A toy brand sells through discount chains and web shops, and puts its range out to tender every season. It wants a mini quadcopter for children of eight and up, flown in living rooms by beginners. It is a cheap product, and the buyer will compare price before anything else. Beginners hit walls and drop things, so it has to survive both. It should hold its height by itself, and a child should see from its lights which way it points.

The handset, charging lead and rating label are already fixed for the set. The lead charges one 3.7 V lithium cell, away from the aircraft, through a keyed 9 A connector with two round 1 mm pins. An adult must be able to change the battery, and a child must not get at it.

The maker moulds small plastic toys and assembles them by hand at benches. Its tools open in one straight line, without slides, and broad walls under 0.9 mm do not fill reliably.

| Need | Target or limit |
|---|---|
| Volume | 200,000 a year |
| Size over everything | 120 x 120 x 30 mm at most |
| Mass, ready to fly | 28 g at most |
| Supply | one 3.7 V lithium cell; 8 W mean in play |
| Flight on one charge | 0.08 h (about 5 minutes) |
| Lift near the end of the charge (3.3 V) | at least 1.4 times the weight |
| Handset link | 2.4 GHz, 20 m |
| Drop on a hard floor | 1.5 m |
| Flying level into a flat wall | the rotors must not touch it |
| Battery access | only with a tool; the fixing stays attached |
| Standards | EN 71-1, EN IEC 62115 |

## Design

**Five minutes from one small cell**

The label and the flight time settle the cell: 8 W x 0.08 h / 3.7 V = 0.173 Ah. I take a 0.18 Ah pouch, 20 x 22 x 6 mm and 4.4 g. A 0.25 Ah pouch of the same kind would weigh about 4.4 x 0.25 / 0.18 = 6.1 g. It would fly longer than anyone asks, and cost more.

I aim at 22 g. The pieces add up to nearer 26 g: 6.8 g of motors, 5.2 g of cell and connectors, and about 14 g of mouldings, board and trim. I size the lift for 26 g, so each rotor carries 6.5 g in hover.

**How large a rotor, and what turns it**

A 30 mm rotor would need 39/30 = 1.3 times the ideal hover power of a 39 mm one. At the other end, 120 mm of width has room for rotors of about 47 mm. For equal lift and blade form, torque grows with diameter, and the motor decides that.

The motor is a 6 x 15 mm coreless type that gives 0.7 mN m per ampere, less 0.04 A of friction. At 8 W the electronics take about 0.05 A and each motor about 0.53 A, so it gives 0.7 x 0.49 = 0.34 mN m against a rating of 0.35. A 47 mm rotor would ask for 0.41. Gears would cure that, but add a pinion, a wheel and a bearing at every corner. So the rotors are 39 mm, pressed straight on the 0.8 mm shafts. The motor's two bronze bushes carry them.

The motors stand 50 mm apart across and 48 mm along, which leaves 9 mm between the closest tips. I estimate 11 g of lift per rotor at 3.7 V and 9.5 g at 3.3 V. Full power takes 0.7 A and 0.46 mN m, above the rating, so it is for bursts only.

The propellers are nylon, which fills the 0.6 mm outer blades. Diagonal pairs turn alike, so there are two of each hand.

**Motors shut between two shells**

One option is a single tub with a lid under each motor. That adds four pieces, and the leads must be threaded. Instead, two ABS shells meet on a level seam at 14.2 mm, through body, arms and pods. A motor drops into the open lower pod with its leads beside it.

The can stands on a ledge. Three crush ribs in each shell grip it on a 5.9 mm circle, and the upper lid clears it by 0.2 mm so that the seam closes on the longest can. Four cooling slots in each pod run out at its bottom, so the mould forms them without slides.

Four 1.4 x 4 mm tapping screws hold the shells. At each pod a polypropylene cap snaps over two half pegs and grips the seam where no screw fits.

**Meeting the wall first**

A short bow outside each rotor, below the blades, would be the lightest guard: four of them, with their struts, would weigh 0.7 g. But they would not screen the blades from fingers, and that is too high a price for a child of eight. So a closed ring surrounds each rotor at blade height. The four guards weigh about 2.2 g, which is 1.5 g more than the bows.

Centred on its motor, a ring could be no more than 48 mm across before it met its neighbour, and its outside would stand 24 - 19.5 = 4.5 mm beyond the tips. I set it 3 mm outward, which makes room for 50.6 mm. Side-on the rings reach 52.5 mm from the middle of the aircraft and the rotor tips 44.5 mm, which leaves 8 mm. The margin is least when a level aircraft meets a flat wall with its nose or tail: 51.4 - 43.5 = 7.9 mm.

Grown from the seam, a closed ring would bar the upper shell's way down. So three spokes run under the blades to a collar that is cemented on top of the pod, and the guard comes down with the upper shell. Polypropylene would bend further, but hardly takes cement, so the guards are ABS. They need no screw, but a broken one means a new upper shell. The cement's hold has to be tested. Above and below, the guard is open and a finger can reach the blades. Their blow has to be tested too, and if it hurts, the openings need bars.

**A battery that a child cannot reach**

A drawer in the tail would need a side opening in the mould. A bay that opens downward comes out of a straight tool. It is 6.7 mm high for the 6 mm cell, so the pouch may swell by 0.7 mm. A 0.9 mm roof parts it from the board.

A latch would open without a tool. The door hooks over two lips on the left and takes one M1.6 screw on the right, into a brass insert. A retaining washer keeps the screw in the door.

In a 1.5 m drop the 4.7 g cell, stopped in an assumed 2 mm, presses with 0.0047 x 9.81 x 1500 / 2 = 35 N. The front tongue takes about 13 N of it. With the load at its tip, 1.15 mm from the 1.1 mm neck, that is 13 x 1.15 / (4.4 x 1.1² / 6) = 17 MPa, where ABS yields at about 40. But the neck's inner corner is drawn sharp, which can double or treble the stress. It needs a radius, and the sum has to be redone with it.

**Board, lights and leads**

The board lies on the bay's roof, screwed to two posts. It carries the radio, gyroscope and barometer. Open-cell foam shields the barometer from gusts, and four open holes in the top panel let the pressure in. The antenna is to be a track on the board, and is not laid out yet.

A lamp shines through the nose lens. Four more, red in front and green behind, shine through windows in the belly. One window shape serves all four places.

Each motor's two 0.5 mm leads rise in a groove beside the can, run through a clip in the arm and end on top of the board, where an iron reaches them. With all rotors blocked the current is 4.2 / (1.9/4 + 0.2) = 6.2 A, within the cell's burst of 50 x 0.18 = 9 A and the plug's 9 A.

**What straight tools ask for**

At 200,000 a year every rigid plastic piece is injection moulded. Main walls are about 1 mm, with draft on most of the drawn faces. The nose ring sits in a notch that opens at the seam, so the shells need no side core for it. ABS serves the shells, guards and stiff trim, polypropylene the pod caps, which stretch, and diffusing polycarbonate the lens and windows. Pads and foams are die cut.

**Building and opening it**

1. The guards are cemented on the upper shell, in a jig that sets their direction. The panel group is staked into the shell, and the nose group is laid in its notch.
2. The lower shell takes the windows, board and motors. The leads are soldered.
3. The shells close, and four screws go in from below.
4. Caps, propellers, cell and door follow.

The battery needs one screw. A motor needs the propellers, caps and four screws off first. So does a broken guard, which takes the upper shell with it.

**Check**

- Volume: not shown yet. The tools are straight-pull throughout, but cavities, cycle times and bench time have to be worked out.
- Size: met, 105 x 103 x 25.6 mm over guards and hubs.
- Mass: an estimated 26 g, 4 g over my own aim and too near the limit to call met. The board's chips aren't drawn yet and have to be counted in, and the first aircraft weighed.
- Supply: 3.7 V met. At that voltage hover takes 4 x 0.43 + 0.05 = 1.77 A, or 6.5 W, and full power 4 x 0.7 + 0.05 = 2.85 A, or 10.5 W. The 8 W mean is to be tested. The cell's plug is keyed, with two round 1 mm pins; its fit to the charging lead has to be tried.
- Flight time: 0.18 x 3.7 / 8 = 0.083 h on nominal capacity. That is thin, and to be tested. Under 96% of that capacity it takes a larger pouch and bay, with mass and lift worked out afresh.
- Lift at 3.3 V: 4 x 9.5 / 26 = 1.46 by estimate. That is thin, and to be tested. Poor blades could bring it to 1.2, which would miss, and they would have to be redrawn.
- Link over 20 m: missed until the antenna is laid out. Its shape has to be worked out, and a place for it that is free of copper and clear of the leads. Its matching must then be trimmed on the first boards, and the range tested.
- Height hold and visible heading: provided for, to be tested.
- Drop: to be tested. Only the door's tongue has been worked out, and that without its sharp corner.
- Wall: met when level, by at least 7.9 mm before the ring bends. How far it bends in a hard blow is to be tested.
- Battery access: met, by the captive screw.
- Standards: to be tested.
- Price: not costed. That has to be done before the tender.

design.py (build123d, millimetres) builds the pieces and their assembly, and ends with product, the parts list, where each made piece names the folder of its shop programs. Its other words: bodies: what moves as one, the first standing still; joins: how the copies of a body hold; joints: a tree, each at 0 in the pose drawn; holds_by: the pair that keeps a setting, or hand, or load; stops: copies that meet at the end of a range; followers: pushed along until they touch; cables: drawn only; order: each copy with the way it comes from, and how far; show: about six seconds of the product at work; in_place: wound, tied or threaded where it sits; yearly: how many are made in a year; spec: the ratings, loads, sizes and flows of such a product; turn: leaves its place by turning; drives: what moves each axis; balances: it walks, flies, swims or balances; tolerances: datums, sizes and fits that matter, by piece. Part 1 of 2:

FILE: design.py
from functools import cache
from math import atan2, copysign, cos, degrees, hypot, pi, radians, sin, tan

from build123d import *


# Layout. The nose points to -y; heights are measured from the floor.
MOTOR_X, MOTOR_Y = 25, 24
SEAM = 14.2  # the two shells meet here
WALL = 1
DRAFT = 1
BORE_DRAFT = 0.6
SHUT_OFF = 3  # where a mould's halves shut on each other
PLAY = 0.1  # a side, between mouldings that drop into each other
ARM_LENGTH = hypot(MOTOR_X, MOTOR_Y)
ARM_ANGLE = degrees(atan2(MOTOR_Y, MOTOR_X))
CORNERS = [(-1, -1), (1, -1), (1, 1), (-1, 1)]  # front left, front right, rear right, rear left
PODS = [Pos(sx * MOTOR_X, sy * MOTOR_Y) * Rot(Z=degrees(atan2(sy * MOTOR_Y, sx * MOTOR_X))) for sx, sy in CORNERS]  # x points outward

# Body: a cushion, blended with the hump behind the nose and with four arms that flare into the pods
UP, DOWN = 1, -1
BODY_HALF_WIDTH, BODY_FRONT = 17.4, 19.4
BODY_TAIL = 18
BODY_HEIGHT = {UP: 7.6, DOWN: 8.3}  # from the seam
BODY_FULLNESS = {UP: 2.3, DOWN: 3.6}  # 2 is an ellipse, 4 a square with round corners
PLAN_FULLNESS = 4
BACK_CREST_Y, BACK_FALL = -8.5, 28  # the back has half its height BACK_FALL from its crest
HUMP_RADIUS, HUMP_SPREAD, HUMP_BLEND = 6.2, 0.14, 3
HUMP_HEIGHT = {UP: 7.9, DOWN: 5}
HUMP_CREST_Y, HUMP_FALL = -12, 40
HUMP_FRONT, HUMP_NOSE, HUMP_TAIL = -17, 5, 15  # it rounds off over HUMP_NOSE ahead and HUMP_TAIL behind
ARM_HALF_WIDTH, ARM_BLEND = 2.2, 5
ARM_HEIGHT = {UP: 2, DOWN: 3.5}
ARM_RISE = {UP: 0.09, DOWN: 0}  # toward the body, from the neck
ARM_ROOT, ARM_NECK, ARM_END = 16, 28, 31  # along the arm, from the middle of the body
FLARE_RADIUS, FLARE_HEIGHT, FLARE_BLEND = 3.95, 6, 5.3
SKIN_LEAN = 0.03  # draft at the seam
SECTIONS = [0, 2.5, 5, 7.5, 10, 12.5, 15, 17.2, 19.2, 21, 22.8, 24.5, 26, 27.3, 28.4, 29.3, 30, 30.6, 31.2, 31.9, 32.7, 33.6, ARM_LENGTH]
LEVELS = 10  # steps from the seam to the ridge

# Motor: coreless 6 x 15, shaft 0.8
MOTOR_D, MOTOR_L, SHAFT_D, SHAFT_OUT = 6, 15, 0.8, 5
CAN_WALL, CAN_NOSE_D, CAN_NOSE_H = 0.25, 2.2, 0.5
TUBE_D, TUBE_END = 2, -11
BUSH_D, BUSH_L, BUSH_PLAY = 1.5, 1.3, 0.04
MAGNET_D, MAGNET_L = 4.2, 9
COIL_D, COIL_WALL, COIL_TOP, COIL_BOTTOM = 5.2, 0.35, -1, -12.1
COMMUTATOR_D, COMMUTATOR_L = 1.4, 1.5
END_CAP_RECESS, END_CAP_T = 0.4, 0.7

# Pods
POD_D, POD_TOP, POD_BOTTOM = 8.5, 20.6, 2
POD_DRAFT = {UP: 1.5, DOWN: 0.8}
POD_TOP_EDGE, POD_BOTTOM_EDGE = 0.3, 0.7
LID_HOLE_D, LID_T, LID_GAP = 4, 1, 0.2  # the lid clears the can, so that the seam closes on the longest one
MOTOR_FACE = POD_TOP - LID_T - LID_GAP
MOTOR_SEAT = MOTOR_FACE - MOTOR_L
BORE_D, RIB_R, RIB_CRUSH = 6.15, 0.35, 0.05  # takes the 6 mm can, on three crush ribs in each shell, drawn uncrushed
RIB_TIPS, RIB_ANGLES = {UP: 16.9, DOWN: 8.9}, (-108, 0, 108)  # clear of the slots and of the leads' groove
LEDGE_D, LEAD_IN = 5.3, 0.3  # the can stands on the ledge
SLOT_W, SLOT_TOP, SLOT_INNER = 1.5, 8.7, 2.72
HEEL_D, HEEL_CORE_D = 4.7, 2.8
FOOT_D, FOOT_T = 4, 1
GROOVE_W, GROOVE_R, GROOVE_MOUTH_Z = 1.3, 3.6, 12  # the leads rise beside the can
MOUTH_W = 1.8  # where the groove opens into the arm
CLIP_AT, CLIP_W, LEAD_Z = 7.8, 1, 13.3  # a slotted rib in each arm grips the two leads, this far from the motor
PEG_D, PEG_END = 3.8, 6.2  # half on each shell, under the cap
BEAD_H, BEAD_AT, CAP_GRIP = 0.08, 5.3, 0.06  # the cap is stretched 0.22 over the peg's bead
CAP_D, CAP_END, CAP_EDGE = 5.6, 7.4, 0.4
SADDLE_R = POD_D / 2 + 0.02

# Guards, with x outward from the motor's axis
GUARD_D, GUARD_T, GUARD_OUT = 50.6, 1, 3  # a closed ring, set outward so that it clears its neighbours
GUARD_Z = (22.6, 25)  # at blade height
COLLAR_D, COLLAR_BORE_D, COLLAR_FOOT, COLLAR_T = 10.2, 5.8, 19.2, 0.9  # cemented on the pod's top, above the arm's flare
SPOKE_W, SPOKE_H, SPOKE_ANGLES = 1.1, 1.4, (-60, 60, 180)
SPOKE_TOP = [(4.6, 20.9), (27, 24.04)]  # radius, height; it rises under the blades, and the ring cuts it short

# Propellers
ROTOR_D = 39
HUB_D, HUB_BOTTOM, HUB_SHOULDER, HUB_TOP = 3.1, 20.7, 24.1, 25.6
HUB_FLAT_D, HUB_VENT_D = 1.2, 0.5  # the small hole in the dome lets the air out of the bore
HUB_BORE_TOP, HUB_GRIP = MOTOR_FACE + SHAFT_OUT, 0.05  # pushed on until the shaft bottoms
HUB_BORE_BAND = 0.03  # plus or minus, so that the widest bore still grips the shaft
# radius, leading edge (across, height), trailing edge (across, height), thickness
BLADE_ROWS = [(0.9, 0.9, 24.3, -0.9, 23.5, 1), (2.4, 1.9, 24.5, -1.9, 22.9, 0.9), (4.5, 2.8, 24.7, -2.8, 22.2, 0.8), (7, 3.5, 24.9, -3.1, 22.2, 0.7),
              (10, 3.1, 24.8, -2.7, 22.6, 0.65), (13.5, 2.5, 24.7, -2.3, 23.1, 0.6), (16.5, 2.1, 24.6, -1.9, 23.4, 0.6),
              (18.4, 1.7, 24.5, -1.6, 23.6, 0.6), (19.1, 1.3, 24.4, -1.2, 23.7, 0.6),
              (ROTOR_D / 2, 0.6, 24.2, -0.6, 23.9, 0.6)]
BLADE_SHARES = (0, 0.12, 0.35, 0.65, 0.88, 1)  # of the chord, where the section is drawn
BLADE_DEPTHS = (0.4, 0.85, 1, 1, 0.92, 0.5)  # of the thickness there
BLADE_CAMBER = 0.07
BLADE_ANGLES = [-35, 51, -45, 44]

# Nose
NOSE_Y, NOSE_Z, NOSE_DRAFT = -19.4, 15, 2
RING_D, RING_FACE_D, RING_MOUTH_D, RING_BORE_D = 13.3, 10.5, 8.6, 7.5
RING_T, RING_LAND, RING_MOUTH_DEPTH = 2.2, 0.7, 0.7
RING_NECK_D, RING_NECK_L = 9.3, 1.4
LENS_DOME, LENS_WALL = 0.9, 1
LENS_FLANGE_D = 10.1
LED_D, LED_FLANGE_D, LED_L, LED_PITCH, LED_LEAD = 2.9, 3.2, 4.6, 2.54, 0.5  # T-1 lamp
LED_CRANK = 0.6  # its leads lift it clear of the bay's roof

# Top panel, on a surface that is curved along and across the back
CROWN_Z, CROWN_Y, CROWN_R, CROWN_ACROSS_R = 22, -8, 53, 20
BEZEL_W, BEZEL_FRONT, BEZEL_REAR, BEZEL_CORNER, BEZEL_RIM = 9.3, -10.8, 11.4, 3, 0.65
FLANGE_SINK, FLANGE_W, FLANGE_L, BEZEL_FLOOR = 1.05, 14.5, 10.4, 16.7
BEZEL_PINS = [(x, y) for x in (-5.9, 5.9) for y in (-3.2, 3.6)]  # heat staked
PIN_D, PIN_PAD_D, STAKE_D, STAKE_H = 1.2, 2, 2.1, 0.55
DOT_D, DOT_PITCH, DOT_ROW = 1.5, 3.3, 2.5
SIDE_DOTS, MIDDLE_DOTS = -3.2, 2.4  # where each row begins
STUDS = [(x, SIDE_DOTS + k * DOT_PITCH) for x in (-DOT_ROW, DOT_ROW) for k in (1, 3)] + [(0, MIDDLE_DOTS + k * DOT_PITCH) for k in range(3)]
VENTS = [(x, SIDE_DOTS + k * DOT_PITCH) for x in (-DOT_ROW, DOT_ROW) for k in (0, 2)]
BUTTON_Y, BUTTON_D, BUTTON_TOP, BUTTON_EDGE = -6.9, 4.9, 23.7, 0.55
BUTTON_FLANGE_D, BUTTON_FLAT, BUTTON_STEM_D = 5.7, 2.55, 1.6  # the flat takes the gate
BUTTON_FLOAT = 0.4  # free lift, so that no stack of tolerances holds the switch down
BUTTON_FLANGE_TOP = 21.77 - BUTTON_FLOAT

# Lamp windows under the arm roots: one piece in four places, where the belly has the same slope. Its y points outward, up that slope.
FRONT_WINDOW = (10.1, -15.8, 8.07, 197)  # x, y, z, angle of the right-hand one
REAR_WINDOW = (14.6, 6.6, 7.9, 270)
WINDOWS = [Pos(hand * x, y, z) * Rot(Z=hand * angle) for x, y, z, angle in (FRONT_WINDOW, REAR_WINDOW) for hand in (-1, 1)]
WINDOW_L, WINDOW_W, WINDOW_SLOPE, WINDOW_GRIP = 5.2, 2.4, 30, 0.04
EAR_SPAN, EAR_W, EAR_OFFSET, EAR_SEAT = 6, 1.2, 0.3, 1.5  # two ears seat it, off centre so that it fits one way only
GATE_ROOM = 0.5  # at the ears' ends, for the gate's scar
WINDOW_STEM_D, WINDOW_STEM_Y = 1.3, -0.45  # the stem takes up the lamp's light, and the board over it keeps the window in

# Flight board, switch and screws
BOARD_T, BOARD_Z = 0.8, 15
BOARD_TOP = BOARD_Z + BOARD_T
BOARD_W, BOARD_FRONT, BOARD_REAR, BOARD_CORNER = 22.4, -15.5, 13.5, 0.8
WING_SPAN, WING_L = 28.6, 15.2  # the board widens between the shells' bosses
LAMP_NOTCH_W, LAMP_NOTCH_Y = 4.4, -12
BOARD_SCREWS = [(-11.9, -2.6), (11.9, -2.6)]
BOARD_PINS = [(-6.3, 8.2), (5.2, -11.3)]  # unevenly placed, so that the board fits one way only
BOARD_HOLE_D, BOARD_PIN_HOLE_D, BOARD_PIN_D = 1.6, 1.3, 1.1
SWITCH_SIZE, PLUNGER_D, SWITCH_H, SWITCH_TRAVEL = (4.2, 2.8, 1.4), 1.8, 1.9, 0.25  # C&K KMR221
BAROMETER_AT, FOAM_SIZE, FOAM_WINDOW = (-10.2, 2.2), (5.5, 5, 1), (3.1, 2.6)  # 0.3 all round a Bosch BMP280, which is 2.5 along x and 2 along y
MOTOR_PAD_X, MOTOR_PAD_Y = (13.4, 12), 6.2  # plus, minus; on top, where the iron reaches them while the upper shell is off
SUPPLY_PADS = [(-6.3, 12.3), (-4.3, 12.3)]  # plus, minus
MOTOR_WIRE_D, SUPPLY_WIRE_D, RELIEF_D, RELIEF_H = 0.5, 0.9, 2, 1  # AWG 32 and AWG 26, thin wall
MOTOR_WIRE_L = 38  # from the end cap to the board's pads, with slack for the iron
SCREW_D, SCREW_L, SCREW_HEAD_D, SCREW_HEAD_H = 1.4, 4, 2.7, 1.16
PILOT_D, CLEARANCE_D, POST_D = 1.1, 1.6, 3
SHELL_SCREWS = [(sx * 13.2, sy * 12.2) for sx, sy in CORNERS]
SPIGOT_END, SOCKET_D = SEAM - 0.8, 3.25  # the bosses reach into the lower shell and locate it
SCREW_SEAT, WELL_D = SPIGOT_END - 1.1, 3.1
TROUGH_X, TROUGH_W = 15.9, 1.1  # the motor's leads pass the boss in it, below the seam
LUG_X, LUG_W, LUG_Y = 14.7, 1.8, {UP: -3.2, DOWN: 0.8}  # inside a flank of each shell, where a gate's scar meets nothing

# Cell, bay and door
CELL_W, CELL_L, CELL_T, CELL_END_L = 20, 22, 6, 1.5  # pouch 602022; its protection board lies across its end, under tape
DOOR_Z, DOOR_T = 5.8, 1.5
BAY_FLOOR = DOOR_Z + DOOR_T
BAY_W, BAY_FRONT, BAY_L, BAY_WALL = 20.8, -13, 24.2, 0.9
BAY_TOP = BAY_FLOOR + CELL_T + 0.7  # the pouch may swell by a tenth
ROOF_TOP = BAY_TOP + BAY_WALL  # the roof parts the cell from the board
POCKET_FRONT, POCKET_REAR = BAY_FRONT + BAY_L + BAY_WALL, 16.3  # the plugs' own pocket, behind a partition
PARTITION_END = -3  # the leads pass beside it
CELL_Y = BAY_FRONT + (BAY_L - CELL_END_L) / 2
PAD_SIZE, PAD_WINDOW = (18, 19, 1), (12, 13)  # drawn free; the cell squeezes it by 0.3, and swells into its window
DOOR_W, DOOR_FRONT, DOOR_REAR, DOOR_CORNER = 21.8, BAY_FRONT - 0.5, POCKET_REAR + BAY_WALL, 1.2
DOOR_EDGE, DOOR_BEVEL = 0.5, (3, 0.9)  # the bevel leads the front edge into the belly's curve
TONGUE_W, TONGUE_T, TONGUE_Y, TONGUE_TIP = 4.4, 1.1, (-7, 7), 13.2  # two tongues on the left hook over square lips
LIP_X, LIP_Z, DOOR_SWING = 12.2, 8.2, 35
DOOR_SCREW_AT, DOOR_SCREW_SEAT = (13.2, 0), 8.2  # on the right, so that the bay opens only with a tool
DOOR_SCREW_D, DOOR_SCREW_L, DOOR_SCREW_HEAD = 1.6, 4, (3.2, 1.3)  # ISO 7045 M1.6 x 4
INSERT_D, INSERT_L, KEEPER_D, KEEPER_T = 2.6, 2.5, 3, 0.4  # heat-set insert M1.6; the keeper makes the screw captive
TAB_W, TAB_TOP = 5.6, DOOR_SCREW_SEAT + WALL + KEEPER_T
SOCKET_SIZE, PLUG_OUT, PLUG_IN, PIN_PITCH = (8, 3.1, 6.2), 5, 3.5, 3  # two round 1 mm pins; the pair stands on edge
SOCKET_AT = (PLUG_OUT / 2, POCKET_REAR - SOCKET_SIZE[1] / 2 - PLAY, BAY_FLOOR)

ON_BASE = (Align.CENTER, Align.CENTER, Align.MIN)


# ---------------------------------------------------------------- the skin


def blend(a, b, size):
    """Joins two forms, given as distances, with a fillet of that size."""
    return min(a, b) - (max(size - abs(a - b), 0) / size) ** 3 * size / 6


def oval(power, *shares):
    """1 on the outline of an oval of that fullness."""
    return sum(abs(share) ** power for share in shares) ** (1 / power)


def beyond_skin(point, side, flared):
    """How far a point lies outside the body's upper or lower half."""
    x, y, high = abs(point[0]), point[1], abs(point[2] - SEAM)
    along, across = (x * MOTOR_X + abs(y) * MOTOR_Y) / ARM_LENGTH, (abs(y) * MOTOR_X - x * MOTOR_Y) / ARM_LENGTH
    arch = lambda crest, fall: 1 + (side == UP) * ((y - crest) / fall) ** 2

    plan = oval(PLAN_FULLNESS, x / BODY_HALF_WIDTH, y / (BODY_FRONT if y < 0 else BODY_TAIL))
    cushion = (oval(BODY_FULLNESS[side], plan, high * arch(BACK_CREST_Y, BACK_FALL) / BODY_HEIGHT[side]) - 1) * 2 * ARM_BLEND

    arm_height = ARM_HEIGHT[side] + ARM_RISE[side] * (hypot(ARM_NECK - along, 2) + ARM_NECK - along) / 2
    arm_ends = max(ARM_ROOT - along, 0) / 6 + flared * max(along - ARM_END, 0) / 2
    arm = (hypot(across / ARM_HALF_WIDTH, high / arm_height, arm_ends) - 1) * ARM_HALF_WIDTH

    hump_ends = (max(HUMP_FRONT - y, 0) / HUMP_NOSE) ** 3 + (max(y, 0) / HUMP_TAIL) ** 2
    hump_width = HUMP_RADIUS + HUMP_SPREAD * (y - NOSE_Y)
    hump = (hypot(x / hump_width, high * arch(HUMP_CREST_Y, HUMP_FALL) / HUMP_HEIGHT[side], hump_ends) - 1) * HUMP_RADIUS

    form = blend(blend(cushion, arm, ARM_BLEND), hump, HUMP_BLEND)
    if flared:
        flare = (oval(6, hypot(along - ARM_LENGTH, across) / FLARE_RADIUS, high / FLARE_HEIGHT) - 1) * FLARE_RADIUS
        form = blend(form, flare, FLARE_BLEND)
    return form + SKIN_LEAN * high


def reach(start, way, side, flared):
    """How many steps of way lead from start to the skin."""
    near, far = 0, 24 / hypot(*way)
    for _ in range(22):
        middle = (near + far) / 2
        inside = beyond_skin([s + middle * w for s, w in zip(start, way)], side, flared) < 0
        near, far = (middle, far) if inside else (near, middle)
    return near


@cache
def section(along, end, flank, side, wall):
    """Points from the seam up to the ridge of a right-hand arm, toward the flank or toward the nose or tail."""
    start, flared = (along * MOTOR_X / ARM_LENGTH, end * along * MOTOR_Y / ARM_LENGTH, SEAM), not wall
    share = min(max((along - 12) / (ARM_NECK - 12), 0), 1)
    swing = share * share * (3 - 2 * share)
    angle = radians((ARM_ANGLE - 90) * swing if flank else 90 + ARM_ANGLE * swing)
    out = (cos(angle), end * sin(angle), 0)
    wide, high = reach(start, out, side, flared), reach(start, (0, 0, side), side, flared)
    points = []
    for level in range(LEVELS + 1):
        turn = pi / 2 * (level / LEVELS) ** 1.15
        way = (out[0] * wide * cos(turn), out[1] * wide * cos(turn), side * high * sin(turn))
        point = Vector(start) + Vector(way) * reach(start, way, side, flared)
        if wall:
            steps = [Vector(step) * 0.01 for step in ((1, 0, 0), (0, 1, 0), (0, 0, 1))]
            normal = Vector(*(beyond_skin(tuple(point + s), side, flared) - beyond_skin(tuple(point - s), side, flared) for s in steps))
            if along > ARM_END:
                normal = Vector(out) * normal.dot(Vector(out)) + Vector(0, 0, normal.Z)
            point -= normal.normalized() * wall
        points.append(point)
    return points


@cache
def body(side, wall=0):
    """The upper or lower half of the body, lofted from pod to pod; with wall, the room inside it."""
    stations = [s for s in SECTIONS if s < ARM_END + 1 or not wall]

    def curve(level, hand, end, flank):
        points = [section(s, end, flank, side, wall)[level] for s in stations]
        return Edge.make_spline([(hand * p.X, p.Y, p.Z) for p in points], parameters=list(range(len(points))))

    sides = [[(-1, end, False), (1, end, False)] for end in (-1, 1)] + [[(hand, -1, True), (hand, 1, True)] for hand in (-1, 1)]
    faces = []
    for first, second in sides:
        faces += Shell.make_loft([Wire([curve(level, *first).reversed(), curve(level, *second)]) for level in range(LEVELS + 1)]).faces()
    edges = [edge for face in faces for edge in face.edges()]
    rim = [edge for edge in edges if all(abs((edge @ t).Z - SEAM) < 1e-4 for t in (0, 0.5, 1))]
    for pod in PODS:
        arch = sorted(edges, key=lambda edge: max(((edge @ t) - pod.position - Vector(0, 0, SEAM)).length for t in (0, 1)))[:2]
        rim.append(Edge.make_line(*(min(edge @ 0, edge @ 1, key=lambda p: abs(p.Z - SEAM)) for edge in arch)))
        faces.append(Face(Wire([*arch, rim[-1]])))
    return Solid(Shell([*faces, Face(Wire(rim))]))


# ---------------------------------------------------------------- forms that several pieces and their moulds share


def post(d, z_from, z_to, draft=DRAFT, at=(0, 0)):
    """A round post, d across at z_from, that narrows by its draft toward z_to."""
    plane = Plane((*at, z_from), z_dir=(0, 0, z_to - z_from))
    length = abs(z_to - z_from)
    return Solid.make_cone(d / 2, d / 2 - length * tan(radians(draft)), length, plane) if draft else Solid.make_cylinder(d / 2, length, plane)


def prism(width, length, corner, z_from, z_to, draft=DRAFT, at=(0, 0)):
    """A block with round corners, of that size at z_from, that narrows by its draft toward z_to."""
    if draft < 0:
        grow = abs(z_to - z_from) * tan(radians(-draft))
        return prism(width + 2 * grow, length + 2 * grow, corner and corner + grow, z_to, z_from, -draft, at)
    with BuildPart() as block:
        with BuildSketch(Plane((*at, z_from), x_dir=(1, 0, 0), z_dir=(0, 0, z_to - z_from))):
            RectangleRounded(width, length, corner) if corner else Rectangle(width, length)
        extrude(amount=abs(z_to - z_from), taper=draft)
    return block.part


def turned(*profile):
    """The solid that a profile of (radius, z) points sweeps about z."""
    with BuildPart() as solid:
        with BuildSketch(Plane.XZ):
            Polygon(*profile, align=None)
        revolve(axis=Axis.Z)
    return solid.part


def profiled(width, *profile):
    """A profile of (x, z) points, extruded to a width about y = 0."""
    with BuildPart() as solid:
        with BuildSketch(Plane.XZ):
            Polygon(*profile, align=None)
        extrude(amount=width / 2, both=True)
    return solid.part


def crown(top, bottom=-8):
    """The layer between two surfaces that run parallel to the top panel's seat, that far above it."""
    spread = radians(35)
    arc = lambda lift: [((CROWN_ACROSS_R + lift) * sin(t), CROWN_R - CROWN_ACROSS_R + (CROWN_ACROSS_R + lift) * cos(t))
                        for t in (spread * k / 3 for k in range(-3, 4))]
    with BuildPart() as layer:
        with BuildSketch(Plane.XZ):
            with BuildLine():
                Spline(arc(top))
                Spline(arc(bottom))
                Line(arc(top)[0], arc(bottom)[0])
                Line(arc(top)[-1], arc(bottom)[-1])
            make_face()
        revolve(axis=Axis.X, revolution_arc=60)
    return Pos(0, CROWN_Y, CROWN_Z - CROWN_R) * Rot(X=-35) * layer.part


def bezel_prism(grow, z_from, z_to, draft=DRAFT):
    """The bezel's outline, grown all round."""
    return prism(BEZEL_W + 2 * grow, BEZEL_REAR - BEZEL_FRONT + 2 * grow, BEZEL_CORNER + grow, z_from, z_to, draft,
                 (0, (BEZEL_FRONT + BEZEL_REAR) / 2))


def ahead_of_nose(side, behind=0, lean=NOSE_DRAFT):
    """All that lies ahead of the flat which the nose ring seats on."""
    y, high = NOSE_Y + behind, 10
    wedge = profiled(2 * RING_D, (y, SEAM), (y + high * tan(radians(lean)), SEAM + side * high), (y - 5, SEAM + side * high),
                     (y - 5, SEAM - side), (y, SEAM - side))
    return Rot(Z=90) * wedge


def nose_notch(side):
    """The opening for the ring's neck: a U in the upper shell, an arc in the lower."""
    radius = RING_NECK_D / 2 + PLAY
    with BuildPart() as notch:
        with BuildSketch(Plane.XZ.offset(-NOSE_Y + WALL)):
            with Locations((0, NOSE_Z)):
                Circle(radius)
                if side == UP:
                    Rectangle(2 * radius, 2 * (NOSE_Z - SEAM), align=(Align.CENTER, Align.MAX))
        extrude(amount=-2.7 * WALL)
        split(bisect_by=Plane.XY.offset(SEAM), keep=Keep.TOP if side == UP else Keep.BOTTOM)
        add(ahead_of_nose(side, -0.5, 2 * SHUT_OFF), mode=Mode.SUBTRACT)
    return notch.part


def bead(radius):
    """The profile of the ring on a peg, and of its groove in the cap."""
    return [(radius, BEAD_AT - 0.25), (radius + BEAD_H, BEAD_AT - 0.1), (radius + BEAD_H, BEAD_AT + 0.1), (radius, BEAD_AT + 0.4)]


def pod(side):
    """One half of a pod, with its half of the peg for the cap."""
    with BuildPart() as half:
        add(post(POD_D, SEAM, POD_TOP if side == UP else POD_BOTTOM, POD_DRAFT[side]))
        fillet(half.faces().sort_by(Axis.Z)[-1 if side == UP else 0].edges(), POD_TOP_EDGE if side == UP else POD_BOTTOM_EDGE)
        peg = turned((0, 0), (PEG_D / 2, 0), *bead(PEG_D / 2), (PEG_D / 2, PEG_END - 0.3), (PEG_D / 2 - 0.3, PEG_END), (0, PEG_END))
        add(Pos(Z=SEAM) * Rot(Y=90) * Rot(Z=90) * peg)
        split(bisect_by=Plane.XY.offset(SEAM), keep=Keep.TOP if side == UP else Keep.BOTTOM)
        if side == DOWN:
            add(post(HEEL_D, POD_BOTTOM, FOOT_T, 3))
    return half.part


def crush_ribs(side):
    """Three round ribs in a motor's bore, ramped toward the seam."""
    tip, root = RIB_TIPS[side], POD_TOP if side == UP else MOTOR_SEAT
    ramp = profiled(WALL, (0, tip), (-2 * RIB_R, tip + side * 1.6), (-2 * RIB_R, root), (WALL, root), (WALL, tip))
    rib = post(2 * RIB_R, root, SEAM, 0) & ramp
    return [Rot(Z=angle) * Pos(MOTOR_D / 2 - RIB_CRUSH + RIB_R) * rib for angle in RIB_ANGLES]


def pod_room(side):
    """The motor's bore; below, with the ledge and the leads' groove."""
    bore, bottom = BORE_D / 2, MOTOR_FACE + LID_GAP if side == UP else MOTOR_SEAT
    widen = abs(SEAM - bottom) * tan(radians(BORE_DRAFT))
    wall = [(bore, bottom), (bore + widen, SEAM + side * LEAD_IN), (bore + LEAD_IN, SEAM), (0, SEAM)]
    with BuildPart() as room:
        if side == UP:
            add(turned((0, bottom), *wall))
        else:
            floor = POD_BOTTOM + WALL
            add(turned((0, FOOT_T + WALL), (HEEL_CORE_D / 2, FOOT_T + WALL), (HEEL_CORE_D / 2 + 0.05, floor), (LEDGE_D / 2 - 0.05, floor),
                       (LEDGE_D / 2, bottom), *wall))
            add(prism(GROOVE_R + widen, GROOVE_W + 2 * widen, 0.4, SEAM, floor, BORE_DRAFT, (-(GROOVE_R + widen) / 2 - widen * 0.4, 0)))
            mouth = POD_D / 2 + 1.2
            add(profiled(MOUTH_W, (-LEDGE_D / 2, SEAM), (-LEDGE_D / 2, GROOVE_MOUTH_Z - 1), (-mouth + 0.8, GROOVE_MOUTH_Z),
                         (-mouth, GROOVE_MOUTH_Z + 0.3), (-mouth, SEAM)))
        add(crush_ribs(side), mode=Mode.SUBTRACT)
    return room.part


def lead_clip():
    """A rib across an arm, with a slot that the motor's two leads are pressed into."""
    half, top, low = CLIP_W / 2, SEAM, LEAD_Z - MOTOR_WIRE_D
    slot = profiled(2 * WALL, (-half, low), (half, low), (half, top - LEAD_IN), (half + LEAD_IN, top), (-half - LEAD_IN, top), (-half, top - LEAD_IN))
    return Pos(-CLIP_AT) * (prism(BAY_WALL, 3 * ARM_HALF_WIDTH, 0, top, SEAM - FLARE_HEIGHT, -BORE_DRAFT) - Rot(Z=90) * slot)


@cache
def pod_slots():
    """Four cooling slots in each pod, which run out at its bottom."""
    foot = SLOT_INNER - SLOT_TOP * tan(radians(SHUT_OFF))
    with BuildPart() as blade:
        with BuildSketch(Plane.YZ) as slot:
            Polygon((-SLOT_W / 2 - 0.1, 0), (SLOT_W / 2 + 0.1, 0), (SLOT_W / 2 - 0.05, SLOT_TOP), (-SLOT_W / 2 + 0.05, SLOT_TOP), align=None)
            fillet(slot.vertices().group_by(Axis.Y)[-1], 0.5)
        extrude(amount=POD_D / 2 + 0.4)
        add(profiled(POD_D, (foot, 0), (POD_D, 0), (POD_D, SLOT_TOP + 0.01), (SLOT_INNER, SLOT_TOP + 0.01)), mode=Mode.INTERSECT)
    return [Pos(pod.position) * Rot(Z=turn) * blade.part for pod in PODS for turn in range(0, 360, 90)]


def window_oval(grow, top):
    """The oval of a lamp window or of its hole, from outside the belly up to top."""
    with BuildPart() as oval_prism:
        for z in (-2, top):
            size = grow + 2 * z * tan(radians(DRAFT))
            with BuildSketch(Plane.XY.offset(z)):
                SlotOverall(WINDOW_L + size, WINDOW_W + size)
        loft(ruled=True)
    return oval_prism.part


def between(width, front, rear, corner, z_from, z_to, draft=DRAFT):
    """A prism on the middle line, from front to rear."""
    return prism(width, rear - front, corner, z_from, z_to, draft, (0, (front + rear) / 2))


def door_tab(grow, z_from, z_to, draft):
    """The outline of the door's tab, from the bay's side to a round end about the screw."""
    (x, y), radius = DOOR_SCREW_AT, TAB_W / 2 + grow
    with BuildPart() as tab:
        add(prism(2 * (x - BAY_W / 2 + radius), 2 * radius, radius - 0.1, z_from, z_to, draft, (BAY_W / 2, y)))
        split(bisect_by=Plane.YZ.offset(BAY_W / 2 + PLAY / 2 - grow))
    return tab.part


# ---------------------------------------------------------------- the shells


@cache
def shell_outside(side):
    """The solid outside of a shell: body, pods and, below, the pad that the door closes."""
    with BuildPart() as outside:
        add(body(side))
        add(ahead_of_nose(side), mode=Mode.SUBTRACT)
        with Locations(PODS):
            add(pod(side))
        if side == DOWN:
            add(between(BAY_W + 2 * BAY_WALL, 0, DOOR_REAR, DOOR_CORNER, BAY_FLOOR, SEAM - WALL / 2, -BORE_DRAFT))
    return outside.part


def shell_room(side):
    """The hollow of body and arms, between the nose's wall and the pods."""
    with BuildPart() as room:
        add(body(side, WALL))
        add(ahead_of_nose(side, WALL), mode=Mode.SUBTRACT)
        with Locations(PODS):
            add(Rot(Z=90) * post(POD_D + WALL + 0.2, SEAM - side, SEAM + side * FLARE_HEIGHT, -DRAFT), mode=Mode.SUBTRACT)
        add(prism(3 * WALL, LUG_W, 0, SEAM, SEAM + side * FLARE_HEIGHT, -BORE_DRAFT, (side * (LUG_X + 1.5 * WALL), LUG_Y[side])), mode=Mode.SUBTRACT)
    return room.part


def lug_end(side):
    """The end of the gate's lug, which stands past the seam."""
    return prism(BAY_WALL, LUG_W, 0, SEAM, SPIGOT_END if side == UP else BOARD_TOP, DRAFT, (side * (LUG_X + BAY_WALL / 2), LUG_Y[side]))


def pilot(at, mouth, end):
    """The hole for a tapping screw, countersunk at its mouth."""
    radius, way = PILOT_D / 2, UP if end > mouth else DOWN
    return Pos(*at) * turned((0, mouth), (radius + 0.2, mouth), (radius, mouth + way * LEAD_IN), (radius - 0.04, end), (0, end))


def under_seam():
    """What the upper shell has below the seam: the ends of the four bosses and of the gate's lug."""
    spigot = turned((0, SPIGOT_END), (POST_D / 2 - 0.2, SPIGOT_END), (POST_D / 2 - 0.02, SPIGOT_END + 0.3), (POST_D / 2, SEAM), (0, SEAM))
    return [*(Pos(*at) * spigot for at in SHELL_SCREWS), lug_end(UP)]


def bezel_stubs(d, length):
    """Round stubs under the bezel's flange, one on each of its pins."""
    under = -FLANGE_SINK - WALL
    return [post(d, SEAM, CROWN_Z, 0, at) & crown(under, under - length) for at in BEZEL_PINS]


@cache
def upper_inside():
    """All that is hollow in the upper shell, seen from the seam."""
    with BuildPart() as inside:
        add(shell_room(UP))
        add([post(POST_D, SEAM, CROWN_Z, -DRAFT, at) for at in SHELL_SCREWS], mode=Mode.SUBTRACT)
        for at in BEZEL_PINS:
            pad = post(PIN_PAD_D, BOARD_TOP, CROWN_Z, 0, at) - crown(-FLANGE_SINK)
            pin = post(PIN_D, SEAM, CROWN_Z, 0, at) & crown(0, -FLANGE_SINK - WALL - STAKE_H * (STAKE_D / PIN_D) ** 2)
            add([pad, pin], mode=Mode.SUBTRACT)
        add([pilot(at, SPIGOT_END, SEAM + reach((*at, SEAM), (0, 0, 1), UP, True) - BAY_WALL) for at in SHELL_SCREWS])  # cored toward the skin
        add(nose_notch(UP))
        with Locations(PODS):
            add(pod_room(UP))
    return inside.part


def upper_openings():
    """The window for the bezel and the holes for the shafts."""
    return [bezel_prism(1.5 * PLAY, CROWN_Z + 1, BOARD_TOP + 1),
            *(post(LID_HOLE_D + 0.1, POD_TOP + 0.5, MOTOR_FACE, 3, (pod.position.X, pod.position.Y)) for pod in PODS)]


def upper_blank():
    """The upper shell as moulded, with the bezel's pins still straight."""
    with BuildPart() as shell:
        add([shell_outside(UP), *under_seam()])
        add(upper_openings(), mode=Mode.SUBTRACT)
        add(upper_inside(), mode=Mode.SUBTRACT)
    return shell.part


def make_upper_shell():
    with BuildPart() as shell:
        add(upper_blank())
        add(bezel_stubs(PIN_D + 2 * PLAY, 2 * PIN_D), mode=Mode.SUBTRACT)
        add(bezel_stubs(STAKE_D, STAKE_H))
    return shell.part


def bay_block(z_from, z_to):
    """The outside of the bay's walls and roof, which is open over the plugs' pocket."""
    grow = 2 * (BAY_WALL + (SEAM - z_from) * tan(radians(BORE_DRAFT)))
    return between(BAY_W + grow, BAY_FRONT - grow / 2, POCKET_FRONT + 2 * PLAY, WALL, z_from, z_to, BORE_DRAFT)


def pocket(z_to, draft):
    """The plugs' pocket and the gap beside the partition, from the roof's underside down to the door or up out of the shell."""
    width = BAY_W - 2 * (BAY_TOP - BAY_FLOOR) * tan(radians(BORE_DRAFT))
    gap, front = PARTITION_END + width / 2, BAY_FRONT + BAY_L - PLAY
    with BuildPart() as room:
        with BuildSketch(Plane.XY.offset(BAY_TOP)) as outline:
            with Locations((0, POCKET_FRONT)):
                Rectangle(width, POCKET_REAR - POCKET_FRONT, align=(Align.CENTER, Align.MIN))
            with Locations((-width / 2, front)):
                Rectangle(gap, POCKET_REAR - front, align=(Align.MIN, Align.MIN))
            fillet(outline.vertices().group_by(Axis.Y)[-1], 0.5)
        extrude(amount=abs(z_to - BAY_TOP), dir=(0, 0, 1 if z_to > BAY_TOP else -1), taper=-draft)
    return room.part


def over_seam():
    """What the lower shell has above the seam: the bay's roof, the board's posts, pads and pins, and the end of the gate's lug."""
    pin = turned((0, BOARD_Z), (BOARD_PIN_D / 2, BOARD_Z), (BOARD_PIN_D / 2, BOARD_TOP - LEAD_IN), (BOARD_PIN_D / 2 - 0.2, BOARD_TOP), (0, BOARD_TOP))
    with BuildPart() as deck:
        add(bay_block(SEAM, ROOF_TOP))
        add(pocket(BOARD_TOP, BORE_DRAFT), mode=Mode.SUBTRACT)
        add([post(POST_D, BOARD_Z, SEAM, -BORE_DRAFT, at) for at in BOARD_SCREWS])
        add([post(PIN_PAD_D, ROOF_TOP, BOARD_Z, 0, at) for at in (*BOARD_PINS, (0, BUTTON_Y))])
        with Locations(BOARD_PINS):
            add(pin)
    return [deck.part, lug_end(DOWN)]


def tongue_slots():
    """The ways for the door's tongues, under the bay's left wall and up to the lips."""
    wall, top = BAY_W / 2 + BAY_WALL, LIP_Z + TONGUE_T + 0.4
    slot = profiled(2 * TONGUE_W, (-BAY_W / 2 + WALL, DOOR_Z - 1), (-LIP_X - 0.2, DOOR_Z - 1), (-LIP_X, LIP_Z), (-wall - PLAY, top), (-BAY_W / 2 + WALL, top))
    slot &= prism(4 * LIP_X, TONGUE_W + 2 * PLAY, 0, top, DOOR_Z - 1, -SHUT_OFF)
    return [Pos(0, y) * slot for y in TONGUE_Y]


@cache
def lower_inside():
    """All that is hollow in the lower shell, seen from the seam."""
    low, lip_x, way_in = DOOR_Z - 1, -(LIP_X + TONGUE_TIP) / 2, BOARD_Z - FRONT_WINDOW[2]
    with BuildPart() as inside:
        add(shell_room(DOWN))
        for x, y in SHELL_SCREWS:
            trough = prism(2 * TROUGH_W, 2 * WELL_D, 0, LEAD_Z - MOTOR_WIRE_D, SEAM, -DRAFT, (copysign(TROUGH_X + TROUGH_W / 2, x), y))
            add(post(WELL_D + 2 * BAY_WALL, SEAM, low, -BORE_DRAFT, (x, y)) - trough, mode=Mode.SUBTRACT)
        with Locations(PODS):
            add(lead_clip(), mode=Mode.SUBTRACT)
        # the bay and the pocket, the board's posts, and the door's housing, boss and lips
        add(between(BAY_W + 2 * BAY_WALL, BAY_FRONT - BAY_WALL, BODY_TAIL + WALL, WALL, SEAM, low, -BORE_DRAFT), mode=Mode.SUBTRACT)
        add([post(POST_D + 2 * PLAY, SEAM, low, -BORE_DRAFT, at) for at in BOARD_SCREWS], mode=Mode.SUBTRACT)
        add(door_tab(BAY_WALL + PLAY, TAB_TOP + BAY_WALL, low, -SHUT_OFF), mode=Mode.SUBTRACT)
        add(post(INSERT_D + 2 * WALL, TAB_TOP + INSERT_L + 0.5, low, -DRAFT, DOOR_SCREW_AT), mode=Mode.SUBTRACT)
        add([prism(3 * WALL, TONGUE_W + 2 * WALL, 0, LIP_Z, low, -DRAFT, (lip_x, y)) for y in TONGUE_Y], mode=Mode.SUBTRACT)
        # the windows' seats
        with Locations(WINDOWS):
            add(prism(EAR_SPAN + 2 * (GATE_ROOM + BAY_WALL), EAR_W + 2 * BAY_WALL, 0.5, EAR_SEAT + 0.5, -2, -DRAFT, (0, EAR_OFFSET + 4 * PLAY)), mode=Mode.SUBTRACT)
            add(window_oval(0, way_in))
            add(prism(EAR_SPAN + 2 * GATE_ROOM, EAR_W + 2 * PLAY, 0.6, EAR_SEAT, way_in, -BORE_DRAFT, (0, EAR_OFFSET)))
        add([prism(TONGUE_TIP - LIP_X + 0.8, TONGUE_W + 3 * PLAY, 0, LIP_Z, LIP_Z + 2 * TONGUE_T, -DRAFT, (lip_x, y)) for y in TONGUE_Y])
        add(pocket(BOARD_TOP, BORE_DRAFT))
        for at in SHELL_SCREWS:
            add([post(SOCKET_D, SPIGOT_END, SEAM, -DRAFT, at), post(CLEARANCE_D + 0.05, SPIGOT_END, SCREW_SEAT, DRAFT, at)])
        add([pilot(at, BOARD_Z, BOARD_TOP - SCREW_L - 0.8) for at in BOARD_SCREWS])
        add(nose_notch(DOWN))
        with Locations(PODS):
            add(pod_room(DOWN))
    return inside.part


def lower_openings():
    """The bay and the plugs' pocket, the door's rebate with its tab, tongues and insert, the wells for the screws and the pods' slots."""
    bay = between(BAY_W, BAY_FRONT, BAY_FRONT + BAY_L, 0.5, BAY_FLOOR, BAY_TOP, BORE_DRAFT)
    rebate = between(DOOR_W + 3 * PLAY, DOOR_FRONT - 1.5 * PLAY, DOOR_REAR + WALL, DOOR_CORNER + 1.5 * PLAY, BAY_FLOOR, DOOR_Z - 1, -SHUT_OFF)
    tab = door_tab(1.5 * PLAY, TAB_TOP, DOOR_Z - 1, -SHUT_OFF)
    insert = post(INSERT_D, TAB_TOP, TAB_TOP + INSERT_L + 0.5, BORE_DRAFT, DOOR_SCREW_AT)
    wells = [post(WELL_D - 0.1, SCREW_SEAT, DOOR_Z - 1, -BORE_DRAFT, at) for at in SHELL_SCREWS]
    return [bay, pocket(BAY_FLOOR, BORE_DRAFT), rebate, tab, insert, *tongue_slots(), *wells, *pod_slots()]


def make_lower_shell():
    with BuildPart() as shell:
        add([shell_outside(DOWN), *over_seam()])
        add(lower_openings(), mode=Mode.SUBTRACT)
        add(lower_inside(), mode=Mode.SUBTRACT)
    return shell.part


def tongue_band():
    """The width of a tongue, which narrows both ways from the face that bears on its lip."""
    return prism(4 * LIP_X, TONGUE_W, 0, LIP_Z, SEAM, DRAFT) + prism(4 * LIP_X, TONGUE_W, 0, LIP_Z, DOOR_Z - 1, DRAFT)


def make_battery_door():
    """Its tongues are hooked over the lips on the left; it then swings up, and the screw draws its tab into the shell on the right."""
    (x, y), edge, knee, back, top = DOOR_SCREW_AT, DOOR_W / 2, LIP_X - 1.5 * PLAY, (BAY_W + PLAY) / 2, LIP_Z + TONGUE_T
    with BuildPart() as door:
        add(between(DOOR_W, DOOR_FRONT, DOOR_REAR, DOOR_CORNER, BAY_FLOOR, DOOR_Z, SHUT_OFF))
        chamfer(door.faces().sort_by(Axis.Z)[0].edges(), DOOR_EDGE)
        run, rise = DOOR_BEVEL
        add(Rot(Z=90) * profiled(2 * DOOR_W, (DOOR_FRONT, DOOR_Z), (DOOR_FRONT + run, DOOR_Z), (DOOR_FRONT, DOOR_Z + rise)), mode=Mode.SUBTRACT)
        tongue = profiled(2 * TONGUE_W, (-edge + WALL, DOOR_Z), (-edge, DOOR_Z), (-knee + 0.15, DOOR_Z + 1), (-knee, LIP_Z), (-TONGUE_TIP, LIP_Z),
                          (-TONGUE_TIP + 0.3, top), (-back - 1, top), (-back - 0.05, BAY_FLOOR + 0.5), (-back, BAY_FLOOR), (-edge + WALL, BAY_FLOOR))
        with Locations([(0, at) for at in TONGUE_Y]):
            add(tongue & tongue_band())
        # the tab rises with the belly; its well sinks the screw's head, and its recess takes the keeper
        end = x + TAB_W / 2
        add(door_tab(0, BAY_FLOOR, TAB_TOP, DRAFT) + door_tab(0, BAY_FLOOR, DOOR_Z, DRAFT))
        add(Pos(0, y) * profiled(2 * TAB_W, (edge + 0.3, DOOR_Z), (end + PLAY, DOOR_Z), (end + PLAY, TAB_TOP - BAY_WALL)), mode=Mode.SUBTRACT)
        add([post(DOOR_SCREW_HEAD[0] + 3 * PLAY, DOOR_SCREW_SEAT, DOOR_Z, -DRAFT, (x, y)), post(DOOR_SCREW_D + 3 * PLAY, DOOR_SCREW_SEAT, TAB_TOP, 0, (x, y)),
             post(KEEPER_D + 3 * PLAY, TAB_TOP - KEEPER_T, TAB_TOP, -DRAFT, (x, y))], mode=Mode.SUBTRACT)
    return door.part


def make_lamp_window():
    """Its origin is the middle of its outer face. It is pressed in from inside until its ears seat."""
    with BuildPart() as pane:
        add(window_oval(WINDOW_GRIP, EAR_SEAT))
        split(bisect_by=Plane.XY.rotated((WINDOW_SLOPE, 0, 0)))
        add(prism(EAR_SPAN, EAR_W, 0.2, EAR_SEAT, EAR_SEAT + WALL, DRAFT, (0, EAR_OFFSET)))
        add(post(WINDOW_STEM_D, EAR_SEAT, BOARD_Z - PLAY - FRONT_WINDOW[2], BORE_DRAFT, (0, WINDOW_STEM_Y)))
    return pane.part


def make_foot_pad():
    with BuildPart() as pad:
        Cylinder(FOOT_D / 2, FOOT_T, align=ON_BASE)
    return pad.part


# ---------------------------------------------------------------- trim


def make_pod_cap():
    """Its axis is z, from the motor's axis; its back is a saddle that lies on the pod."""
    with BuildPart() as cap:
        add(post(CAP_D + 0.1, POD_D / 4, CAP_END))
        fillet(cap.faces().sort_by(Axis.Z)[-1].edges(), CAP_EDGE)
        Cylinder(SADDLE_R, 2 * CAP_D, rotation=(0, 90, 0), mode=Mode.SUBTRACT)
        bore, floor = (PEG_D - CAP_GRIP) / 2, PEG_END + 2 * PLAY
        add(turned((0, 0), (bore, 0), *bead(bore), (bore, floor), (0, floor)), mode=Mode.SUBTRACT)
    return cap.part


def make_nose_ring():
    """Its axis is z, forward from its seat on the shells."""
    bore = RING_BORE_D / 2
    with BuildPart() as ring:
        add(turned((bore + 0.15, -RING_NECK_L), (RING_NECK_D / 2 - 0.03, -RING_NECK_L), (RING_NECK_D / 2, 0), (RING_D / 2, 0),
                   (RING_D / 2 - 0.05, RING_LAND), (RING_FACE_D / 2, RING_T),
                   (RING_MOUTH_D / 2, RING_T), (bore, RING_T - RING_MOUTH_DEPTH), (bore, -RING_NECK_L + 0.3)))
        fillet([edge for edge in ring.edges().filter_by(GeomType.CIRCLE) if edge.center().Z > RING_LAND - 0.01 and edge.radius > bore + 0.1], 0.4)
    return ring.part

def make_nose_lens():
    """A domed cup, placed as the ring is; its flange stands behind the shells' wall."""
    outer, rim = RING_BORE_D / 2 - PLAY, RING_T - RING_MOUTH_DEPTH - 0.5
    back, inner = -RING_NECK_L - LENS_WALL, outer - LENS_WALL
    with BuildPart() as lens:
        with BuildSketch(Plane.XZ):
            with BuildLine():
                Polyline((inner - 0.1, rim - LENS_WALL + 0.2), (inner, back), (LENS_FLANGE_D / 2, back),
                         (LENS_FLANGE_D / 2 - 0.03, -RING_NECK_L), (outer, -RING_NECK_L), (outer, rim - 0.2), (outer - 0.2, rim))
                TangentArc((0, rim + LENS_DOME), (outer - 0.2, rim), tangent=(1, 0))
                Line((0, rim + LENS_DOME), (0, rim + LENS_DOME - LENS_WALL - 0.1))
                TangentArc((0, rim + LENS_DOME - LENS_WALL - 0.1), (inner - 0.1, rim - LENS_WALL + 0.2), tangent=(1, 0))
            make_face()
        revolve(axis=Axis.Z)
    return lens.part


def make_panel_bezel():
    """The green tray under the top panel: its rim shows round the panel, its studs in the panel's holes."""
    low, bottom = BOARD_TOP, -FLANGE_SINK - WALL
    with BuildPart() as bezel:
        add(bezel_prism(0, low, CROWN_Z + 1, BORE_DRAFT) & crown(0, bottom - 0.2))
        add(prism(FLANGE_W, FLANGE_L, 1, low, CROWN_Z, DRAFT, (0, (BEZEL_FRONT + BEZEL_REAR) / 2)) & crown(-FLANGE_SINK, bottom - 0.4))
        add([post(DOT_D - 2 * PLAY, low, CROWN_Z + 2, 0, at) & crown(WALL - 0.1, -WALL / 2) for at in STUDS])
        add(crown(bottom), mode=Mode.SUBTRACT)
        split(bisect_by=Plane.XY.offset(BEZEL_FLOOR))
        add(bezel_prism(-WALL, low, CROWN_Z + 1, BORE_DRAFT) & crown(-WALL), mode=Mode.SUBTRACT)
        add(post(BUTTON_FLANGE_D + 3 * PLAY, low, CROWN_Z + 1, BORE_DRAFT, (0, BUTTON_Y)), mode=Mode.SUBTRACT)
        add([post(DOT_D - 0.4, low, CROWN_Z + 1, 0, at) for at in VENTS], mode=Mode.SUBTRACT)
        add([post(PIN_D + 2 * PLAY, low, CROWN_Z + 1, 0, at) for at in BEZEL_PINS], mode=Mode.SUBTRACT)
    return bezel.part


def make_top_panel():
    with BuildPart() as panel:
        add(bezel_prism(-BEZEL_RIM + 0.04, BOARD_TOP, CROWN_Z + 2) & crown(WALL, 0))
        fillet(panel.faces().filter_by(GeomType.REVOLUTION).sort_by(Axis.Z)[-1].edges(), 0.25)
        add([post(DOT_D, BOARD_TOP, CROWN_Z + 2, 0, at) for at in STUDS + VENTS], mode=Mode.SUBTRACT)
        add(post(BUTTON_D + 2.5 * PLAY, BOARD_TOP, CROWN_Z + 2, 0, (0, BUTTON_Y)), mode=Mode.SUBTRACT)
    return panel.part


def make_power_button():
    """A flanged cap with a stem down to the switch."""
    radius, flange, stem = BUTTON_D / 2, BUTTON_FLANGE_TOP - WALL, BUTTON_STEM_D / 2
    with BuildPart() as button:
        add(turned((0, BOARD_TOP + SWITCH_H), (stem - 0.1, BOARD_TOP + SWITCH_H), (stem, flange), (stem, flange + 0.6),
                   (radius - WALL + 0.15, flange + 0.6), (radius - WALL + 0.2, flange),
                   (BUTTON_FLANGE_D / 2, flange), (BUTTON_FLANGE_D / 2 - 0.02, BUTTON_FLANGE_TOP), (radius, BUTTON_FLANGE_TOP),
                   (radius - 0.04, BUTTON_TOP), (0, BUTTON_TOP)))
        fillet(button.faces().sort_by(Axis.Z)[-1].edges(), BUTTON_EDGE)
        split(bisect_by=Plane.XZ.offset(BUTTON_FLAT), keep=Keep.BOTTOM)
    return button.part


# ---------------------------------------------------------------- guards and propellers


def make_guard():
    """A closed ring on three spokes, which run under the blades from a collar that is cemented on the pod's top."""
    outer, collar, bore, top = GUARD_D / 2, COLLAR_D / 2, COLLAR_BORE_D / 2, POD_TOP + COLLAR_T
    (low, high), ((root, root_z), (end, end_z)) = GUARD_Z, SPOKE_TOP
    seat = lambda z: (POD_D + PLAY) / 2 - (z - SEAM) * tan(radians(POD_DRAFT[UP]))
    spoke = profiled(SPOKE_W, (root, root_z - SPOKE_H), (end, end_z - SPOKE_H), (end, end_z), (root, root_z))
    with BuildPart() as guard:
        add(turned((seat(COLLAR_FOOT), COLLAR_FOOT), (collar, COLLAR_FOOT), (collar - 0.05, top), (bore, top), (bore, POD_TOP), (seat(POD_TOP), POD_TOP)))
        add([Rot(Z=angle) * spoke for angle in SPOKE_ANGLES])
        add(Pos(GUARD_OUT) * post(GUARD_D - GUARD_T, SEAM, HUB_TOP, 0), mode=Mode.INTERSECT)
        add(Pos(GUARD_OUT) * turned((outer - GUARD_T, low), (outer, low), (outer - 0.05, high), (outer - GUARD_T + 0.05, high)))
    return guard.part


def blade_line(row, hand, share, lift=0):
    """A point across a blade, from its trailing edge (0) to its leading edge (1), on the cambered middle line or lifted off it."""
    radius, lead, lead_z, trail, trail_z, _ = row
    camber = 4 * share * (1 - share) * BLADE_CAMBER * (lead - trail)
    return Vector(radius, hand * (trail + (lead - trail) * share), trail_z + (lead_z - trail_z) * share + camber + lift)


def blade_section(row, hand):
    """A thin, cambered aerofoil, thickest about its middle."""
    top, bottom = ([blade_line(row, hand, share, way * depth * row[-1] / 2) for share, depth in zip(BLADE_SHARES, BLADE_DEPTHS)] for way in (1, -1))
    back, face = (Edge.make_spline(points, parameters=BLADE_SHARES) for points in (top, bottom))
    return Wire([back, Edge.make_line(top[-1], bottom[-1]), face.reversed(), Edge.make_line(bottom[0], top[0])])


def propeller(hand):
    """hand 1 lifts when it turns anticlockwise, seen from above."""
    with BuildPart() as prop:
        with BuildSketch(Plane.XZ):
            with BuildLine():
                Polyline((HUB_FLAT_D / 2, HUB_TOP), (0, HUB_TOP), (0, HUB_BOTTOM), (HUB_D / 2 - 0.05, HUB_BOTTOM), (HUB_D / 2, HUB_SHOULDER))
                TangentArc((HUB_D / 2, HUB_SHOULDER), (HUB_FLAT_D / 2, HUB_TOP), tangent=(0, 1))
            make_face()
        revolve(axis=Axis.Z)
        with PolarLocations(0, 2):
            add(Solid.make_loft([blade_section(row, hand) for row in BLADE_ROWS]))
        bore = (SHAFT_D - HUB_GRIP) / 2
        add(turned((0, HUB_BOTTOM), (bore + 0.3, HUB_BOTTOM), (bore, HUB_BOTTOM + 0.3), (bore, HUB_BORE_TOP),
                   (HUB_VENT_D / 2, HUB_BORE_TOP), (HUB_VENT_D / 2, HUB_TOP), (0, HUB_TOP)), mode=Mode.SUBTRACT)
    return prop.part


def make_propeller_ccw():
    return propeller(1)


def make_propeller_cw():
    return propeller(-1)


# ---------------------------------------------------------------- the motor, with its front face on z = 0


def tube(outer, inner, z_from, z_to):
    return turned((inner / 2, z_from), (outer / 2, z_from), (outer / 2, z_to), (inner / 2, z_to))


def make_motor_can():
    with BuildPart() as can:
        add(post(MOTOR_D, 0, -MOTOR_L, 0))
        fillet(can.faces().sort_by(Axis.Z)[-1].edges(), 0.3)
        add(post(MOTOR_D - 2 * CAN_WALL, -CAN_WALL - 0.1, -MOTOR_L, 0), mode=Mode.SUBTRACT)
        add([post(CAN_NOSE_D, 0, CAN_NOSE_H, 0), post(TUBE_D, 0, TUBE_END, 0)])
        add(post(BUSH_D, CAN_NOSE_H, TUBE_END, 0), mode=Mode.SUBTRACT)
    return can.part


def make_motor_magnet():
    with BuildPart() as magnet:
        add(tube(MAGNET_D, TUBE_D, TUBE_END + 0.2, TUBE_END + 0.2 + MAGNET_L))
    return magnet.part


def make_motor_bush():
    with BuildPart() as bush:
        add(tube(BUSH_D, SHAFT_D + BUSH_PLAY, 0, BUSH_L))
    return bush.part


def make_motor_end_cap():
    """It takes the shaft's end thrust, and its two posts carry the brushes."""
    floor = -MOTOR_L + END_CAP_RECESS + END_CAP_T
    with BuildPart() as cap:
        add(post(MOTOR_D - 2 * CAN_WALL, floor - END_CAP_T, floor, 0))
        with Locations((0, 0, floor)), PolarLocations(0, 2):
            with Locations((1.7, COMMUTATOR_D / 2 + 0.3)):
                Box(0.8, 0.8, 1.3, align=ON_BASE)
            with Locations((0.5, COMMUTATOR_D / 2 + 0.08, 0.6)):
                Box(2, 0.1, 0.5, align=ON_BASE)
    return cap.part


def make_motor_shaft():
    with BuildPart() as shaft:
        add(post(SHAFT_D, SHAFT_OUT, -MOTOR_L + END_CAP_RECESS + END_CAP_T + 0.03, 0))
        chamfer(shaft.edges().filter_by(GeomType.CIRCLE), 0.1)
    return shaft.part


def make_motor_coil():
    """The self-supporting winding, with the hub and commutator that join it to the shaft."""
    inner, hub = COIL_D / 2 - COIL_WALL, TUBE_END - 0.1
    with BuildPart() as coil:
        add(turned((SHAFT_D / 2, COIL_BOTTOM - COMMUTATOR_L), (COMMUTATOR_D / 2, COIL_BOTTOM - COMMUTATOR_L), (COMMUTATOR_D / 2, COIL_BOTTOM),
                   (COIL_D / 2, COIL_BOTTOM), (COIL_D / 2, COIL_TOP), (inner, COIL_TOP),
                   (inner, hub - 0.3), (BUSH_D / 2, hub - 0.3), (BUSH_D / 2, hub), (SHAFT_D / 2, hub)))
    return coil.part


# ---------------------------------------------------------------- electrics and screws


def board_corners():
    """The board's outline, anticlockwise from the notch for the nose lamp."""
    notch, side, wing, end = LAMP_NOTCH_W / 2, BOARD_W / 2, WING_SPAN / 2, WING_L / 2
    right = [(notch, LAMP_NOTCH_Y), (notch, BOARD_FRONT), (side, BOARD_FRONT), (side, -end), (wing, -end), (wing, end), (side, end), (side, BOARD_REAR)]
    return right + [(-x, y) for x, y in reversed(right)]


def make_flight_board():
    """The bare board, its underside on z = 0."""
    with BuildPart() as board:
        with BuildSketch() as outline:
            Polygon(*board_corners(), align=None)
            fillet(outline.vertices(), BOARD_CORNER)
            with Locations(BOARD_SCREWS):
                Circle(BOARD_HOLE_D / 2, mode=Mode.SUBTRACT)
            with Locations(BOARD_PINS):
                Circle(BOARD_PIN_HOLE_D / 2, mode=Mode.SUBTRACT)
        extrude(amount=BOARD_T)
    return board.part


def make_switch_body():
    with BuildPart() as switch:
        Box(*SWITCH_SIZE, align=ON_BASE)
        add(post(PLUNGER_D + 0.1, SWITCH_SIZE[2], SWITCH_SIZE[2] - 0.7, 0), mode=Mode.SUBTRACT)
    return switch.part


def make_switch_plunger():
    with BuildPart() as plunger:
        add(post(PLUNGER_D, SWITCH_SIZE[2] - 0.7 + SWITCH_TRAVEL, SWITCH_H, 0))
    return plunger.part


def make_nose_lamp():
    """Its flange lies on z = 0; the two leads are cut short, cranked, and lie on the board's pads."""
    with BuildPart() as lamp:
        add([post(LED_FLANGE_D, 0, 1, 0), post(LED_D, 0, LED_L, 0)])
        fillet(lamp.faces().sort_by(Axis.Z)[-1].edges(), LED_D / 2 - 0.1)
        top, low = LED_LEAD / 2, -LED_LEAD / 2
        leg = profiled(LED_LEAD, (top, 0), (top, -0.5), (top - LED_CRANK, -1.1), (top - LED_CRANK, -2.4), (low - LED_CRANK, -2.4),
                       (low - LED_CRANK, -0.9), (low, -0.3), (low, 0))
        with GridLocations(LED_PITCH, 1, 2, 1):
            add(Rot(Z=90) * leg)
    return lamp.part


def make_lead_relief():
    """A bead of adhesive round the battery leads, which keeps a pull off their solder; it hangs from z = 0."""
    with BuildPart() as relief:
        with BuildSketch():
            SlotCenterPoint((Vector(SUPPLY_PADS[0]) + Vector(SUPPLY_PADS[1])) / 2, SUPPLY_PADS[0], RELIEF_D)
        extrude(amount=-RELIEF_H)
        fillet(relief.faces().sort_by(Axis.Z)[0].edges(), 0.5)
        add([post(SUPPLY_WIRE_D, 0, -RELIEF_H, 0, at) for at in SUPPLY_PADS], mode=Mode.SUBTRACT)
    return relief.part


def make_barometer_frame():
    with BuildPart() as frame:
        with BuildSketch():
            Rectangle(*FOAM_SIZE[:2])
            Rectangle(*FOAM_WINDOW, mode=Mode.SUBTRACT)
        extrude(amount=FOAM_SIZE[2])
    return frame.part


def make_barometer_foam():
    """An open-cell lid that lets the pressure in and keeps light and the rotors' gusts out."""
    with BuildPart() as foam:
        Box(*FOAM_SIZE, align=ON_BASE)
    return foam.part


def make_cell_pad():
    with BuildPart() as pad:
        with BuildSketch():
            Rectangle(*PAD_SIZE[:2])
            Rectangle(*PAD_WINDOW, mode=Mode.SUBTRACT)
        extrude(amount=PAD_SIZE[2])
    return pad.part


def make_cell():
    """The pouch at its full named size."""
    with BuildPart() as cell:
        Box(CELL_W, CELL_L, CELL_T, align=ON_BASE)
        fillet(cell.edges() - cell.faces().sort_by(Axis.Y)[-1].edges(), 0.6)
    return cell.part


def make_cell_protection():
    with BuildPart() as end:
        with Locations((0, (CELL_L + CELL_END_L) / 2)):
            Box(CELL_W - 2 * CELL_END_L, CELL_END_L, CELL_T, align=ON_BASE)
        fillet(end.edges().filter_by(Axis.X).group_by(Axis.Y)[-1], 0.6)
    return end.part
